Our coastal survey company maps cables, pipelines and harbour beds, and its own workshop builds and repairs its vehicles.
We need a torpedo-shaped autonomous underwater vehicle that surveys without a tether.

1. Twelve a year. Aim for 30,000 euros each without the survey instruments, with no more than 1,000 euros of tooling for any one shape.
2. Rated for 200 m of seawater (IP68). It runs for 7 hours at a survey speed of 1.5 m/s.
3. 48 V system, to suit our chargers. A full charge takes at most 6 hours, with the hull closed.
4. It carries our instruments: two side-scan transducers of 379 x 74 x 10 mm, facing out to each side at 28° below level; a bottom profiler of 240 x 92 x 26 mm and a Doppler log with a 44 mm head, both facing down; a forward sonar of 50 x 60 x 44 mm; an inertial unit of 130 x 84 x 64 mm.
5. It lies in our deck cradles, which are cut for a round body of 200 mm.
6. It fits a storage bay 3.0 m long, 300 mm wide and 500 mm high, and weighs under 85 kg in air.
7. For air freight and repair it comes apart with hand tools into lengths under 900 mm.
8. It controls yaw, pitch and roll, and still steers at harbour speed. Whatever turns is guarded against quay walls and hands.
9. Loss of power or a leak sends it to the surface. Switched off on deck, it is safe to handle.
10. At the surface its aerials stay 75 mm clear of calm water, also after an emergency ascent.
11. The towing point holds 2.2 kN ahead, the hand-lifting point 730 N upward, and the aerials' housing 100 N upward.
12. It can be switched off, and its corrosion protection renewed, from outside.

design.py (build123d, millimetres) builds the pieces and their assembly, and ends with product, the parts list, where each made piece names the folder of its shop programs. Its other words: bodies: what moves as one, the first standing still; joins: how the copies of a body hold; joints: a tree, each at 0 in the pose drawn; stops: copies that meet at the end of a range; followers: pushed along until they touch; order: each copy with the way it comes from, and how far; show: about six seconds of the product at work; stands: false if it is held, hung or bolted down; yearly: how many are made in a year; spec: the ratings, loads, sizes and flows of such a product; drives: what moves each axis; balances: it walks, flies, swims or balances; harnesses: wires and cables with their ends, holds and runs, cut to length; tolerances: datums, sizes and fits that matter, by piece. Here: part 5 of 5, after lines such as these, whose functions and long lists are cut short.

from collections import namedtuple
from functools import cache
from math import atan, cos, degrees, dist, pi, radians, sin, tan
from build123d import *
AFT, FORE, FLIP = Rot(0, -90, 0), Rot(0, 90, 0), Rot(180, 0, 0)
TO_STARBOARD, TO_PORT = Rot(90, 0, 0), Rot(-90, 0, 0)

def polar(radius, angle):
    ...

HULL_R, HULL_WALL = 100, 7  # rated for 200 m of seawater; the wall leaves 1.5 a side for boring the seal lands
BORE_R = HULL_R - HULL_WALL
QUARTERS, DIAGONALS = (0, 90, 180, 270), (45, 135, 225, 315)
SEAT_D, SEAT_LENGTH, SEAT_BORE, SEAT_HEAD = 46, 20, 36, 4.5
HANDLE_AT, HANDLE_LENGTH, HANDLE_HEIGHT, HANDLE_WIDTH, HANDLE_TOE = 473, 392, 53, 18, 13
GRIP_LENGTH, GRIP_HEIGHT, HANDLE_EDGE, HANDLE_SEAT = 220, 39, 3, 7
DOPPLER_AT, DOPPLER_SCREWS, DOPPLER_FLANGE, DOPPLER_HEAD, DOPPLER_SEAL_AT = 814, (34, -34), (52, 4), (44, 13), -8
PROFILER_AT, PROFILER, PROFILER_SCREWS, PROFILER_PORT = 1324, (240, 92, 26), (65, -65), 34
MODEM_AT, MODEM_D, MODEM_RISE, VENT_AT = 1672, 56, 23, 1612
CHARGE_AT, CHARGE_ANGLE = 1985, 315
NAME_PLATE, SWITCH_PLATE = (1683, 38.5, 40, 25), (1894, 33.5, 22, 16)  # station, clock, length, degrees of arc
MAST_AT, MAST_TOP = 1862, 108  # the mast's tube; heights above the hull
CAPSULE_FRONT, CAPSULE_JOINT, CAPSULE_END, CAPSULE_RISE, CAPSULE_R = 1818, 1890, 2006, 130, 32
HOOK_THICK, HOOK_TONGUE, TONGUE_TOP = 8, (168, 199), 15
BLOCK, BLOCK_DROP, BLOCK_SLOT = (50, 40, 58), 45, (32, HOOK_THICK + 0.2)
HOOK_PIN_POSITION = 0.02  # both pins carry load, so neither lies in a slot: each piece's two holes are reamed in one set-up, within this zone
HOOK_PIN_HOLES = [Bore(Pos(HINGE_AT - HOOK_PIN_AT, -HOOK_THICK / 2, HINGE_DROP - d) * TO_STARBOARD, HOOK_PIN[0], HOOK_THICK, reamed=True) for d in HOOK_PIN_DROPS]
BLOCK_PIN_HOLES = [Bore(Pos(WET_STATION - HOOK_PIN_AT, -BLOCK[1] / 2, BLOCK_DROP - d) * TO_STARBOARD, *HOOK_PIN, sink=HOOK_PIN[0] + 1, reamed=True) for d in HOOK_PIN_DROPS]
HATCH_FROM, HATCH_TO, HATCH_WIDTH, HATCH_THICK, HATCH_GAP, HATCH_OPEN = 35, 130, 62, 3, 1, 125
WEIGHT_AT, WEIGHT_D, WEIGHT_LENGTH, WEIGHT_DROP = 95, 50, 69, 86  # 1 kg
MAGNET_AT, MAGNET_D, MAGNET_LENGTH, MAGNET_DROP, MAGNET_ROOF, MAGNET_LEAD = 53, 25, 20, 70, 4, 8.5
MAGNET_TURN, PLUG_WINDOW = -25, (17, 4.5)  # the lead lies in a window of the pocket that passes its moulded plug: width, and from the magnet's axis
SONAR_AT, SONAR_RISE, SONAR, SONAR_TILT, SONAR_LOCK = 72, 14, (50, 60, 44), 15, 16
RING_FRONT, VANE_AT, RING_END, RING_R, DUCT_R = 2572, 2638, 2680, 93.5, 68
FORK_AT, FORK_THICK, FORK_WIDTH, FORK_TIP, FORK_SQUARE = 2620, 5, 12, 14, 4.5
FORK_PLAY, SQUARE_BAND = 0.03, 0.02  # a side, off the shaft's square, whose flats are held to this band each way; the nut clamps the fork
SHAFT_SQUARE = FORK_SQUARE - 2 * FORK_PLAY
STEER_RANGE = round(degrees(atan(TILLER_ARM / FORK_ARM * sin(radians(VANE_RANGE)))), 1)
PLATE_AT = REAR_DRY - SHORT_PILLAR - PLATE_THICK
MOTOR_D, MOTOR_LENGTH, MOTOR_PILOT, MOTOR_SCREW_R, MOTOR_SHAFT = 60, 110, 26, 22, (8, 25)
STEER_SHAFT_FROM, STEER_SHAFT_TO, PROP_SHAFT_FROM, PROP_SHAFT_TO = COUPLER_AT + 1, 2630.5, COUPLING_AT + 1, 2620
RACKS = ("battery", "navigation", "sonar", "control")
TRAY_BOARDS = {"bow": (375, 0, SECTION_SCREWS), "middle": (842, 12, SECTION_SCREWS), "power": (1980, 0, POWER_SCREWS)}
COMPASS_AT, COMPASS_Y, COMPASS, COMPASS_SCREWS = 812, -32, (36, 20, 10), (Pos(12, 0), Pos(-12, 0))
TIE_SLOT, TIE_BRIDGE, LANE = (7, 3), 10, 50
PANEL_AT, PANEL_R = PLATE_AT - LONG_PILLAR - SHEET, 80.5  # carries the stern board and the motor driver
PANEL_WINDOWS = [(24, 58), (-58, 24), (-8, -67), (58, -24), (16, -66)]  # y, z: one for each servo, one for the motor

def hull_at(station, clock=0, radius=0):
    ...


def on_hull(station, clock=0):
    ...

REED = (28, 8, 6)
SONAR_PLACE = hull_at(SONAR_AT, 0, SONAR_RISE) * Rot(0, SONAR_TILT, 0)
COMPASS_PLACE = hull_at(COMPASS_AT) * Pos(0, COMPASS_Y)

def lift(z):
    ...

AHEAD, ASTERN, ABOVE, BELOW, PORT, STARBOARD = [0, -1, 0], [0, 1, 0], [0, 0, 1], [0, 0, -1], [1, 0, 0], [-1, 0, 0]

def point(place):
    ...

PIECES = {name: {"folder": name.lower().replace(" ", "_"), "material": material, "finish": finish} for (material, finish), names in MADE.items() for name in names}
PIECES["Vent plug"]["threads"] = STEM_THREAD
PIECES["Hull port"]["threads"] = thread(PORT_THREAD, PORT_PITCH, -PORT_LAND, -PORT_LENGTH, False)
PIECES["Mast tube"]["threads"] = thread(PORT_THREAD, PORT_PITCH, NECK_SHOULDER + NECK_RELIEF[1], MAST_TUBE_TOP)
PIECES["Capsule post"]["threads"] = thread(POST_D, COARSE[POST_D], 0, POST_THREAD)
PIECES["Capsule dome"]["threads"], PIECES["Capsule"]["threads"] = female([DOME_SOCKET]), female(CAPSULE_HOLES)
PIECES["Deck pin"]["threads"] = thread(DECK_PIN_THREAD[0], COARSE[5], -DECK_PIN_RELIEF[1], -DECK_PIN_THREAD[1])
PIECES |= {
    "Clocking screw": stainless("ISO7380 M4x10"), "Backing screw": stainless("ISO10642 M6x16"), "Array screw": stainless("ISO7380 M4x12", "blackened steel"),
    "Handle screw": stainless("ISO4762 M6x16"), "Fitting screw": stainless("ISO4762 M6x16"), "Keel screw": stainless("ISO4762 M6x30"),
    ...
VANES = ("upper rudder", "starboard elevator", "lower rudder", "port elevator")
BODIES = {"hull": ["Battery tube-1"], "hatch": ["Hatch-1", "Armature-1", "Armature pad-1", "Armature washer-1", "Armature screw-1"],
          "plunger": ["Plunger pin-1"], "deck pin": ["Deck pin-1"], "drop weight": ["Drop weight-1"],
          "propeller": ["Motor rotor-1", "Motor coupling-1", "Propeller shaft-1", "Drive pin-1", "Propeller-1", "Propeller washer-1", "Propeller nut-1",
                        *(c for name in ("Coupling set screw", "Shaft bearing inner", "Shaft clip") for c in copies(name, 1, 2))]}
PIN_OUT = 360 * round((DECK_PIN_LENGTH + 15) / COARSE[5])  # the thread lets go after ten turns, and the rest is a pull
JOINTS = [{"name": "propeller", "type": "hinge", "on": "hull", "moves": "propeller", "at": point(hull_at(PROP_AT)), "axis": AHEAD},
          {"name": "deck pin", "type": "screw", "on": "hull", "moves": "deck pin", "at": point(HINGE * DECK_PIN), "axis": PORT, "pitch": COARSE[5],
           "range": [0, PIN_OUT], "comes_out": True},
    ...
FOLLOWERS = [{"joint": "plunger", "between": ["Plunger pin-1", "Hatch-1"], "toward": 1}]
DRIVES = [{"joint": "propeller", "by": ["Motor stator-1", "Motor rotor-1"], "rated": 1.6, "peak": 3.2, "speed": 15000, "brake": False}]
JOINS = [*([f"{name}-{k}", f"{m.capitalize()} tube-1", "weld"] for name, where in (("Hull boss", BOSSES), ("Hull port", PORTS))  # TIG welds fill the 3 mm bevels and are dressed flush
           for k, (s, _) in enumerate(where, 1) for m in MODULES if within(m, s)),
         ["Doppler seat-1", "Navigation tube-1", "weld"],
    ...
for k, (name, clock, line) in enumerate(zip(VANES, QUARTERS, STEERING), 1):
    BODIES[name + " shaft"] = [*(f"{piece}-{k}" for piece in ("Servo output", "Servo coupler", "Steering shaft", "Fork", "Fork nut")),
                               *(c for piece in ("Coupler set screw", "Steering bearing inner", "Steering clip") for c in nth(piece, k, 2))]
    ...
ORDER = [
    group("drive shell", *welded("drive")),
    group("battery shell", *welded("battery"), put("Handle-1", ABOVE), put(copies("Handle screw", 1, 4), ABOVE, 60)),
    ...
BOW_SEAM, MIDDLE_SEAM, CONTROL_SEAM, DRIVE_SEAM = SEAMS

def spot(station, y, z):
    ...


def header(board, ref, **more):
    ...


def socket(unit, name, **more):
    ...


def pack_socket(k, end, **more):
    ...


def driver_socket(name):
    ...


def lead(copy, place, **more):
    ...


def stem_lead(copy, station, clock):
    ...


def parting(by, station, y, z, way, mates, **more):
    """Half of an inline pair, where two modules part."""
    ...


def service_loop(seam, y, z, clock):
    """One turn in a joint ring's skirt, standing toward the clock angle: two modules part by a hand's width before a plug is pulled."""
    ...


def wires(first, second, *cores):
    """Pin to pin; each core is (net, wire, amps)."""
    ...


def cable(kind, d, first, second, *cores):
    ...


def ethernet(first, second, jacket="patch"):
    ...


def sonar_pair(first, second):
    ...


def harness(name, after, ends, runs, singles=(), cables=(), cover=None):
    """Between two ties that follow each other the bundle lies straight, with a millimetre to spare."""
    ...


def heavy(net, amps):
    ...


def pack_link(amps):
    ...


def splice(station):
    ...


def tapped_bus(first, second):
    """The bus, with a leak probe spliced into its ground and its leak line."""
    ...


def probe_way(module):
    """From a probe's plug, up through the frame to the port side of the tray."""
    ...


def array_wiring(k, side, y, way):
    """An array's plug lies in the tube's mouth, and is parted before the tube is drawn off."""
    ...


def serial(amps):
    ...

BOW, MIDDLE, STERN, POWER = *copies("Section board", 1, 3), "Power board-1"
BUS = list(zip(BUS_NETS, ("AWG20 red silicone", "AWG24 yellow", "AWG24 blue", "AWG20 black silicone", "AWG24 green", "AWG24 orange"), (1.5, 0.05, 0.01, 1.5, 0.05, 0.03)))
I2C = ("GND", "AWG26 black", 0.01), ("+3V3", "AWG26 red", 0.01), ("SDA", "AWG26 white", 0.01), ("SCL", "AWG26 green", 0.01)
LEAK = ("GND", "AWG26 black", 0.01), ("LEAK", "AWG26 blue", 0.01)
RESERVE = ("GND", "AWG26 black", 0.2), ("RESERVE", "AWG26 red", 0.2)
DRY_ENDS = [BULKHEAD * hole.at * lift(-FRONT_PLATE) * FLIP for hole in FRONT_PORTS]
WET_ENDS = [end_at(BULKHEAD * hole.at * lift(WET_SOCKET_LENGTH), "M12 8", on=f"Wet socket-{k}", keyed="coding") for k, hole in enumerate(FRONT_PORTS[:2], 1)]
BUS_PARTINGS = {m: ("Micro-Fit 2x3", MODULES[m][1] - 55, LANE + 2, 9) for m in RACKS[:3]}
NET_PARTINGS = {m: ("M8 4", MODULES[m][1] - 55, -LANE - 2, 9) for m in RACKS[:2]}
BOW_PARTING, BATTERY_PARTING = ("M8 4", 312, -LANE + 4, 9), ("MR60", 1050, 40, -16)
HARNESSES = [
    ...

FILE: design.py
    harness("Motor", "@stern panel", {"motor": lead("Motor stator-1", hull_at(PLATE_AT - MOTOR_LENGTH + 22, 194, MOTOR_D / 2) * Rot(0, 0, 90), pitch=2),
                                      "phases": driver_socket("phases"), "hall": driver_socket("hall")},
            [["motor", 75, spot(PANEL_AT + 14, *PANEL_WINDOWS[4]), "fork"], ["fork", 65, spot(2092, 20, -66), spot(2086, 21, -54), "phases"], ["fork", 50, spot(2098, 5, -58), "hall"]],
            [*wires("motor", "phases", *((phase, f"AWG16 {colour} silicone", 11) for phase, colour in zip("UVW", ("yellow", "green", "blue")))),
             *([net, f"motor.{k + 3}", f"hall.{k}", "AWG26 " + colour, 0.02]
               for k, (net, colour) in enumerate((("GND", "black"), ("+5V", "red"), ("HALL_U", "yellow"), ("HALL_V", "green"), ("HALL_W", "blue")), 1))]),
    harness("Driver control", "Motor driver-1", {"board": header(STERN, "J10"), "driver": driver_socket("control")},
            [["board", 65, spot(2090, 8, -20), "driver"]], wires("board", "driver", *serial(0.1)), cover="twisted"),
    harness("Stern leak probe", "Leak probe-5", {"probe": header("Leak probe-5", "J1"), "board": header(STERN, "J8")},
            [["probe", 45, spot(2112, -35, -46), "Stern leak", 125, spot(2116, -40, -20), spot(2106, -38, 0), spot(2106, 0, 8), spot(2104, 28, 14), "board"]], wires("probe", "board", *LEAK), cover="twisted"),
    harness("Motor supply", "@stern panel", {"driver": driver_socket("supply"), "board": header(POWER, "J2", after="@control rack", keyed="labels")},
            [["driver", 250, spot(2072, 14, -40), spot(2060, -30, -38), spot(2062, -52, -6), spot(2070, -26, 30), spot(2052, -14, 56), "board"]], wires("driver", "board", *heavy("MOTOR", 11)), cover="twisted"),
    harness("Stern bus", "@stern panel", {"stern": header(STERN, "J1"), "board": header(POWER, "J4", after="@control rack")},
            [["stern", 375, spot(2086, -44, 24), spot(2062, -52, 18), *service_loop(DRIVE_SEAM - 90, -54, 8, -8), spot(1978, -38, 40), spot(1962, -18, 50), "board"]], wires("stern", "board", *BUS), cover="twisted"),

    # Control module
    harness("Battery feed", "@ring 4", {"pack": pack_socket(4, "aft"), "board": header(POWER, "J1", keyed="opposite gender"), "data": header(POWER, "J9")},
            [["pack", 140, spot(2062, 40, -14), spot(2062, 34, 25), spot(2046, 25, 54), "board"], ["pack", 125, spot(2056, 28, -14), spot(2056, 14, 18), spot(2042, 8, 36), "data"]],
            [*wires("pack", "board", ("GND", "AWG12 black silicone", 15), ("BAT", "AWG12 red silicone", 15)), ["PACKS", "pack.3", "data.2", "AWG18 white silicone", 0.01]]),
    harness("Computer bus", "@control rack", {"board": header(POWER, "J6"), "computer": socket("computer", "bus")},
            [["board", 85, spot(1920, 0, 42), spot(1895, 14, 28), "computer"]], wires("board", "computer", *BUS, ("PACKS", "AWG24 white", 0.01)), cover="twisted"),
    harness("Satellite link", "@control rack", {"computer": socket("computer", "satellite"), "unit": socket("satellite unit", "serial")},
            [["computer", 75, spot(1754, -16, 34), "unit"]], wires("computer", "unit", *serial(0.1)), cover="twisted"),
    harness("Satellite reserve", "@control rack", {"reserve": socket("reserve battery", "satellite"), "unit": socket("satellite unit", "reserve")},
            [["reserve", 45, spot(1775, 1, 49), "unit"]], wires("reserve", "unit", *RESERVE), cover="twisted"),
    harness("Modem link", "@control rack", {"computer": socket("computer", "serial"), "modem": socket("modem unit", "serial")},
            [["computer", 70, spot(1744, 20, 34), "modem"]], wires("computer", "modem", *serial(0.3)), cover="twisted"),
    harness("Control bus", "@control rack", {"board": header(POWER, "J5"), "feed": header(POWER, "J7"), "switch": socket("network switch", "supply", after="@sonar rack"),
                                             "fore": parting(*BUS_PARTINGS["sonar"], AFT, "Sonar bus.aft", after="@sonar rack"), "splice": splice(1675), "probe": header("Leak probe-4", "J1")},
            [["board", 110, spot(1944, 34, 40), spot(1915, LANE, 18), "bus 1885", "bus 1745", 71, "splice", 71, "bus 1605", 275, *service_loop(CONTROL_SEAM, 46, 6, 5), "fore"],
             ["feed", 80, spot(1922, 28, 34), "bus 1885"], ["bus 1605", 310, *service_loop(CONTROL_SEAM, 28, 8, 5), "switch"], ["probe", 165, *probe_way("control"), "bus 1605"]],
            tapped_bus("board", "fore") + wires("feed", "switch", BUS[0], BUS[3]), cover="twisted"),
    harness("Computer network", "@control rack", {"computer": socket("computer", "net"), "switch": socket("network switch", "computer", after="@sonar rack")},
            [["computer", 66, "net 1700", "net 1605", 290, *service_loop(CONTROL_SEAM, -44, 6, -8), "switch"]], cables=[ethernet("computer", "switch")]),
    harness("Side-scan network", "@control rack", {"unit": socket("side-scan processor", "net"), "switch": socket("network switch", "side-scan", after="@sonar rack")},
            [["unit", 66, "side-scan 1605", 290, *service_loop(CONTROL_SEAM - 4, -4, -4, 0), "switch"]], cables=[ethernet("unit", "switch")]),
    harness("Battery link 3", "@control rack", {"aft": pack_socket(4, "fore"), "fore": pack_socket(3, "aft")},
            [["aft", 75, "battery 1800", "battery 1710", "battery 1620", 255, spot(1592, 44, -8), *service_loop(CONTROL_SEAM, 42, -16, 100), "fore"]], pack_link(12), cover="twisted"),
    *array_wiring(1, "Starboard", -1, TO_STARBOARD), *array_wiring(2, "Port", 1, TO_PORT),
    harness("Modem head", "@control shell", {"head": stem_lead("Modem head-1", MODEM_AT, 0), "unit": socket("modem unit", "transducer")},
            [["head", 180, spot(1652, 4, 56), spot(1602, 10, 60), spot(1584, 14, 38), "unit"]], cables=[sonar_pair("head", "unit")]),
    # The leads of mast, switch and charger are plugged in with the tube slid 220 forward
    harness("Mast", "@beacon", {"lamp": header("Beacon board-1", "J1", fitted_in_place=True), "aerial": header("Beacon board-1", "J2", exit=AHEAD), "radio": header("Beacon board-1", "J3", exit=AHEAD),
                                    "receiver": socket("satellite unit", "aerial", after="@control shell"), "computer": socket("computer", "radio", after="@control shell"),
                                    "reserve": socket("reserve battery", "beacon", after="@control shell"), "strobe": socket("satellite unit", "strobe", after="@control shell")},
            [["lamp", 48, spot(MAST_AT + 12, 3, 240), "top"], ["aerial", 28, "top"], ["radio", 30, "top"], ["top", 97, "foot", 49, "roof"],
             ["roof", 285, spot(1905, -22, 70), spot(1975, -34, 72), spot(1990, -30, 58), spot(1940, -28, 50), "receiver"],
             ["roof", 285, spot(1905, -12, 72), spot(1975, -16, 82), spot(1990, -12, 64), spot(1940, -10, 60), spot(1912, -12, 28), "computer"],
             ["roof", 285, spot(1905, 6, 72), spot(1975, 2, 80), spot(1985, 4, 66), spot(1910, 12, 56), "reserve"],
             ["roof", 285, spot(1905, -4, 72), spot(1975, -7, 80), spot(1985, -4, 66), spot(1910, -6, 54), "strobe"]],
            [*wires("reserve", "lamp", *RESERVE), ["WAKE", "strobe.2", "lamp.3", "AWG28 white PTFE", 0.01]],
            [{"kind": "coax", "d": 1.13, "from": first, "to": second} for first, second in (("aerial", "receiver"), ("radio", "computer"))]),
    harness("Magnetic switch", "@control shell", {"switch": lead("Magnetic switch-1", hull_at(*SWITCH_PLATE[:2], BORE_R - REED[2] / 2) * AFT * lift(REED[0] / 2)), "board": header(POWER, "J8")},
            [["switch", 305, spot(2010, -42, 72), spot(2014, -42, 60), spot(1915, -60, 54), spot(1925, -50, 38), spot(1948, -36, 34), "board"]],
            wires("switch", "board", ("SENSE", "AWG24 white", 0.01), ("ON", "AWG24 grey", 0.01)), cover="twisted"),
    harness("Charger", "@control shell", {"socket": stem_lead("Charge socket-1", CHARGE_AT, CHARGE_ANGLE), "board": header(POWER, "J3", fitted_in_place=True, keyed="labels"), "pilot": header(POWER, "J10")},
            [["socket", 320, spot(1966, 36, 46), spot(1925, 22, 70), spot(1900, 40, 62), spot(1930, 60, 44), spot(2000, 62, 36), spot(2020, 44, 56), "board"],
             ["socket", 270, spot(1966, 30, 50), spot(1920, 16, 62), spot(1890, 34, 52), spot(1930, 46, 38), spot(1970, 26, 36), "pilot"]],
            [*wires("socket", "board", *heavy("CHARGE", 12)), ["PILOT", "socket.3", "pilot.2", "AWG24 orange", 0.03]]),

    # Sonar module
    harness("Sonar bus", "@sonar rack", {"aft": parting(*BUS_PARTINGS["sonar"], FORE, "Control bus.fore"), "fore": parting(*BUS_PARTINGS["navigation"], AFT, "Navigation bus in.aft", after="@navigation rack"),
                                         "switch": socket("network switch", "profiler"), "unit": socket("profiler processor", "net"), "splice": splice(1250), "probe": header("Leak probe-3", "J1")},
            [["aft", 50, "bus 1420", "bus 1300", 51, "splice", 56, "bus 1195", 280, *service_loop(MIDDLE_SEAM, 46, 6, 5), "fore"], ["switch", 66, "bus 1300"], ["bus 1195", 112, spot(1165, 38, 8), spot(1148, 26, -12), "unit"],
             ["probe", 170, *probe_way("sonar"), "bus 1195"]],
            tapped_bus("aft", "fore"), [ethernet("switch", "unit")], "twisted"),
    harness("Sonar network", "@sonar rack", {"bow": socket("network switch", "bow"), "switch": socket("network switch", "inertial"), "unit": socket("inertial unit", "net", after="@navigation rack"),
                                             "fore": parting(*NET_PARTINGS["navigation"], AFT, "Navigation network.aft", after="@navigation rack")},
            [["bow", 66, "net 1300", "net 1195", 260, *service_loop(MIDDLE_SEAM, -46, 6, -5), "fore"], ["switch", 80, "net 1300"], ["net 1195", 295, *service_loop(MIDDLE_SEAM - 8, -30, 8, -8), "unit"]], cables=[ethernet("bow", "fore"), ethernet("switch", "unit")]),
    harness("Battery link 2, aft", "@sonar rack", {"aft": pack_socket(3, "fore"), "fore": parting(*BATTERY_PARTING, AFT, "Battery link 2, fore.aft", after="@navigation rack")},
            [["aft", 85, "battery 1270", "battery 1210", 300, *service_loop(MIDDLE_SEAM - 12, 44, -10, 150), "fore"]], pack_link(8), cover="twisted"),
    harness("Profiler", "@sonar shell", {"head": stem_lead("Profiler-1", PROFILER_AT - PROFILER_PORT, 180), "unit": socket("profiler processor", "transducer")},
            [["head", 215, spot(1270, -2, -57), spot(1205, 10, -62), spot(1170, -4, -48), spot(1154, -20, -34), "unit"]], cables=[sonar_pair("head", "unit")]),

    # Navigation module
    harness("Navigation bus in", "@navigation rack", {"aft": parting(*BUS_PARTINGS["navigation"], FORE, "Sonar bus.fore"), "board": header(MIDDLE, "J1")},
            [["aft", 55, "bus 1000", "bus 910", 85, spot(888, 48, 24), spot(876, 40, 42), "board"]], wires("aft", "board", *BUS), cover="twisted"),
    harness("Navigation bus out", "@navigation rack", {"board": header(MIDDLE, "J2"), "fore": parting(*BUS_PARTINGS["battery"], AFT, "Bow bus.aft", after="@battery rack")},
            [["board", 335, spot(806, 38, 42), spot(780, 38, 16), *service_loop(BOW_SEAM, 46, 8, 5), "fore"]], wires("board", "fore", *BUS), cover="twisted"),
    harness("Navigation network", "@navigation rack", {"aft": parting(*NET_PARTINGS["navigation"], FORE, "Sonar network.fore"),
                                                       "fore": parting(*NET_PARTINGS["battery"], AFT, "Bow network.aft", after="@battery rack")},
            [["aft", 41, "net 990", "net 900", "net 800", 265, *service_loop(BOW_SEAM, -46, 6, -5), "fore"]], cables=[ethernet("aft", "fore")]),
    harness("Battery link 2, fore", "@navigation rack", {"aft": parting(*BATTERY_PARTING, FORE, "Battery link 2, aft.fore"), "fore": pack_socket(2, "aft")},
            [["aft", 75, "battery 970", "battery 880", "battery 790", 240, *service_loop(BOW_SEAM, 44, -14, 100), "fore"]], pack_link(8), cover="twisted"),
    harness("Compass", "Compass-1", {"compass": lead("Compass-1", COMPASS_PLACE * Pos(COMPASS[0] / 2, 0, COMPASS[2] / 2) * FORE), "board": header(MIDDLE, "J7")},
            [["compass", 65, spot(782, -26, 12), spot(792, -8, 26), "board"]], wires("compass", "board", *I2C), cover="twisted"),
    harness("Doppler log", "@navigation hull", {"log": lead("Doppler log-1", on_hull(DOPPLER_AT, 180) * lift(-SEAT_LENGTH) * FLIP), "board": header(MIDDLE, "J10")},
            [["log", 250, spot(796, -4, -45), spot(746, -14, -14), spot(752, -14, 40), spot(800, -12, 48), "board"]], wires("board", "log", *serial(0.25)), cover="twisted"),
    *(harness(f"{name} leak probe", f"Leak probe-{k}", {"probe": header(f"Leak probe-{k}", "J1"), "board": header(board, "J8")},
              [["probe", 165, *probe_way(RACKS[k - 1]), f"{name} leak", length, spot(s - 50, y + 4, 28), "board"]],
              wires("probe", "board", *LEAK), cover="twisted")
      for k, name, board, length in ((1, "Bow", BOW, 90), (2, "Middle", MIDDLE, 65)) for s, y, _ in [TRAY_BOARDS[name.lower()]]),

    # Battery module and nose
    harness("Battery link 1", "@battery rack", {"aft": pack_socket(2, "fore"), "fore": pack_socket(1, "aft")},
            [["aft", 80, spot(491, 28, -44), "fore"]], pack_link(4)),
    harness("Bow bus", "@battery rack", {"aft": parting(*BUS_PARTINGS["battery"], FORE, "Navigation bus out.fore"), "board": header(BOW, "J1")},
            [["aft", 65, "bus 590", "bus 450", 95, spot(426, 44, 22), spot(410, 30, 42), "board"]], wires("aft", "board", *BUS), cover="twisted"),
    harness("Bow network", "@battery rack", {"aft": parting(*NET_PARTINGS["battery"], FORE, "Navigation network.fore"), "fore": parting(*BOW_PARTING, AFT, "Forward sonar, dry.aft")},
            [["aft", 41, "net 590", "net 480", "net 380", 40, "fore"]], cables=[ethernet("aft", "fore")]),
    harness("Forward sonar, dry", "@battery shell", {"socket": lead("Wet socket-2", DRY_ENDS[1]), "aft": parting(*BOW_PARTING, FORE, "Bow network.fore")},
            [["socket", 215, spot(278, -12, 64), spot(292, 18, 56), spot(268, 28, 32), spot(249, -4, 20), spot(256, -36, 11), "aft"]], cables=[ethernet("socket", "aft")]),
    harness("Magnet, dry", "@battery shell", {"socket": lead("Wet socket-1", DRY_ENDS[0]), "board": header(BOW, "J9")},
            [["socket", 220, spot(274, 52, 52), spot(330, 60, 46), spot(362, 36, 62), spot(346, 16, 56), "board"]], wires("socket", "board", ("MAGNET", "AWG24 black", 0.17), ("+12V", "AWG24 red", 0.17)), cover="twisted"),
    harness("Depth sensor", "@battery shell", {"sensor": lead("Depth sensor-1", DRY_ENDS[2]), "board": header(BOW, "J7")},
            [["sensor", 245, spot(266, -26, -12), spot(286, -22, 30), spot(330, -46, 52), spot(362, -28, 60), spot(344, -13, 52), "board"]], wires("sensor", "board", *I2C), cover="twisted"),
    harness("Forward sonar, wet", "Forward sonar-1", {"sonar": lead("Forward sonar-1", SONAR_PLACE * Pos(-SONAR[0] / 2, 0, 0) * AFT), "plug": WET_ENDS[1]},
            [["sonar", 80, "plug"]], cables=[ethernet("sonar", "plug", "PUR")]),
    harness("Magnet, wet", "Forward sonar-1", {"magnet": lead("Holding magnet-1", hull_at(MAGNET_AT) * Rot(0, 0, MAGNET_TURN) * Pos(0, MAGNET_LEAD, MAGNET_LENGTH - MAGNET_DROP)), "plug": WET_ENDS[0]},
            [["magnet", 260, spot(51, 16, -28), spot(76, 50, -26), spot(116, 66, -6), spot(104, 58, 38), spot(122, 28, 58), "plug"]],
            cables=[cable("2x0.25 PUR cable", 3.4, "magnet", "plug", ("MAGNET", "blue", 0.17), ("+12V", "brown", 0.17))]),
]


def steer(yaw=0, pitch=0, roll=0):
    return dict(zip(VANES, (roll + yaw, roll + pitch, roll - yaw, roll - pitch)))


TOLERANCES = {"Steering shaft": {"features": [{"at": point(Pos(*polar(SHAFT_SQUARE / 2, a), FORK_AT + FORK_THICK / 2 - STEER_SHAFT_FROM)), "place": SQUARE_BAND} for a in QUARTERS]},
              **{name: {"features": [{"at": point(hole.at * lift(-depth)), "d": hole.d, "size": "H7", "position": HOOK_PIN_POSITION} for hole in holes for depth in depths]}
                 for name, holes, depths in (("Hook", HOOK_PIN_HOLES, [HOOK_THICK / 2]), ("Hook block", BLOCK_PIN_HOLES, [HOOK_THICK, BLOCK[1] - HOOK_THICK]))}}

product = {
    "name": "Autonomous underwater survey vehicle",
    "yearly": 12,
    "pieces": PIECES,
    "bodies": BODIES,
    "joins": JOINS,
    "joints": JOINTS,
    "followers": FOLLOWERS,
    "stops": [{"joint": "deck pin", "at": 0, "between": ["Deck pin-1", "Deck pin insert-1"]},
              {"joint": "hatch", "at": 0, "between": ["Armature-1", "Holding magnet-1"]}, {"joint": "hatch", "at": HATCH_OPEN, "between": ["Hatch-1", "Hook-1"]}],
    "drives": DRIVES,
    "balances": True,  # it swims
    "stands": False,  # it floats; on deck it would roll off its keels, and lies in a cradle that is not part of it
    "tolerances": TOLERANCES,
    "order": ORDER,
    "harnesses": HARNESSES,
    "show": [{"move": {"deck pin": PIN_OUT}, "seconds": 0.6}, {"move": {"propeller": 720}, "seconds": 1, "steady": True},
             {"move": {"propeller": 1440, **steer(yaw=STEER_RANGE)}, "seconds": 1, "steady": True},
             {"move": {"propeller": 2160, **steer(yaw=-STEER_RANGE)}, "seconds": 1, "steady": True},
             {"move": {"propeller": 2880, **steer(pitch=STEER_RANGE)}, "seconds": 1, "steady": True},
             {"move": {"propeller": 3600, **steer(pitch=-STEER_RANGE)}, "seconds": 1, "steady": True},
             {"move": {"propeller": 4320, **steer()}, "light": True, "seconds": 1, "steady": True},
             {"move": {"hatch": HATCH_OPEN}, "seconds": 0.6}, {"move": {"drop": WEIGHT_LENGTH + 20}, "seconds": 0.6}],
    "spec": {"grams": 74500, "size": [None, RING_END, None], "volts": 48, "ip": 68, "run_hours": 7,
             "loads": [{"on": "Handle-1", "newtons": 730, "way": ABOVE, "at": point(on_hull(HANDLE_AT) * lift(GRIP_HEIGHT))},
                       {"on": "Hook-1", "newtons": 2200, "way": AHEAD, "at": spot(205, 0, -131)},  # a snatch of three times its weight
                       {"on": "Capsule-1", "newtons": 100, "way": ABOVE, "at": spot(CAPSULE_END - 14, 0, HULL_R + CAPSULE_RISE)}]},
}
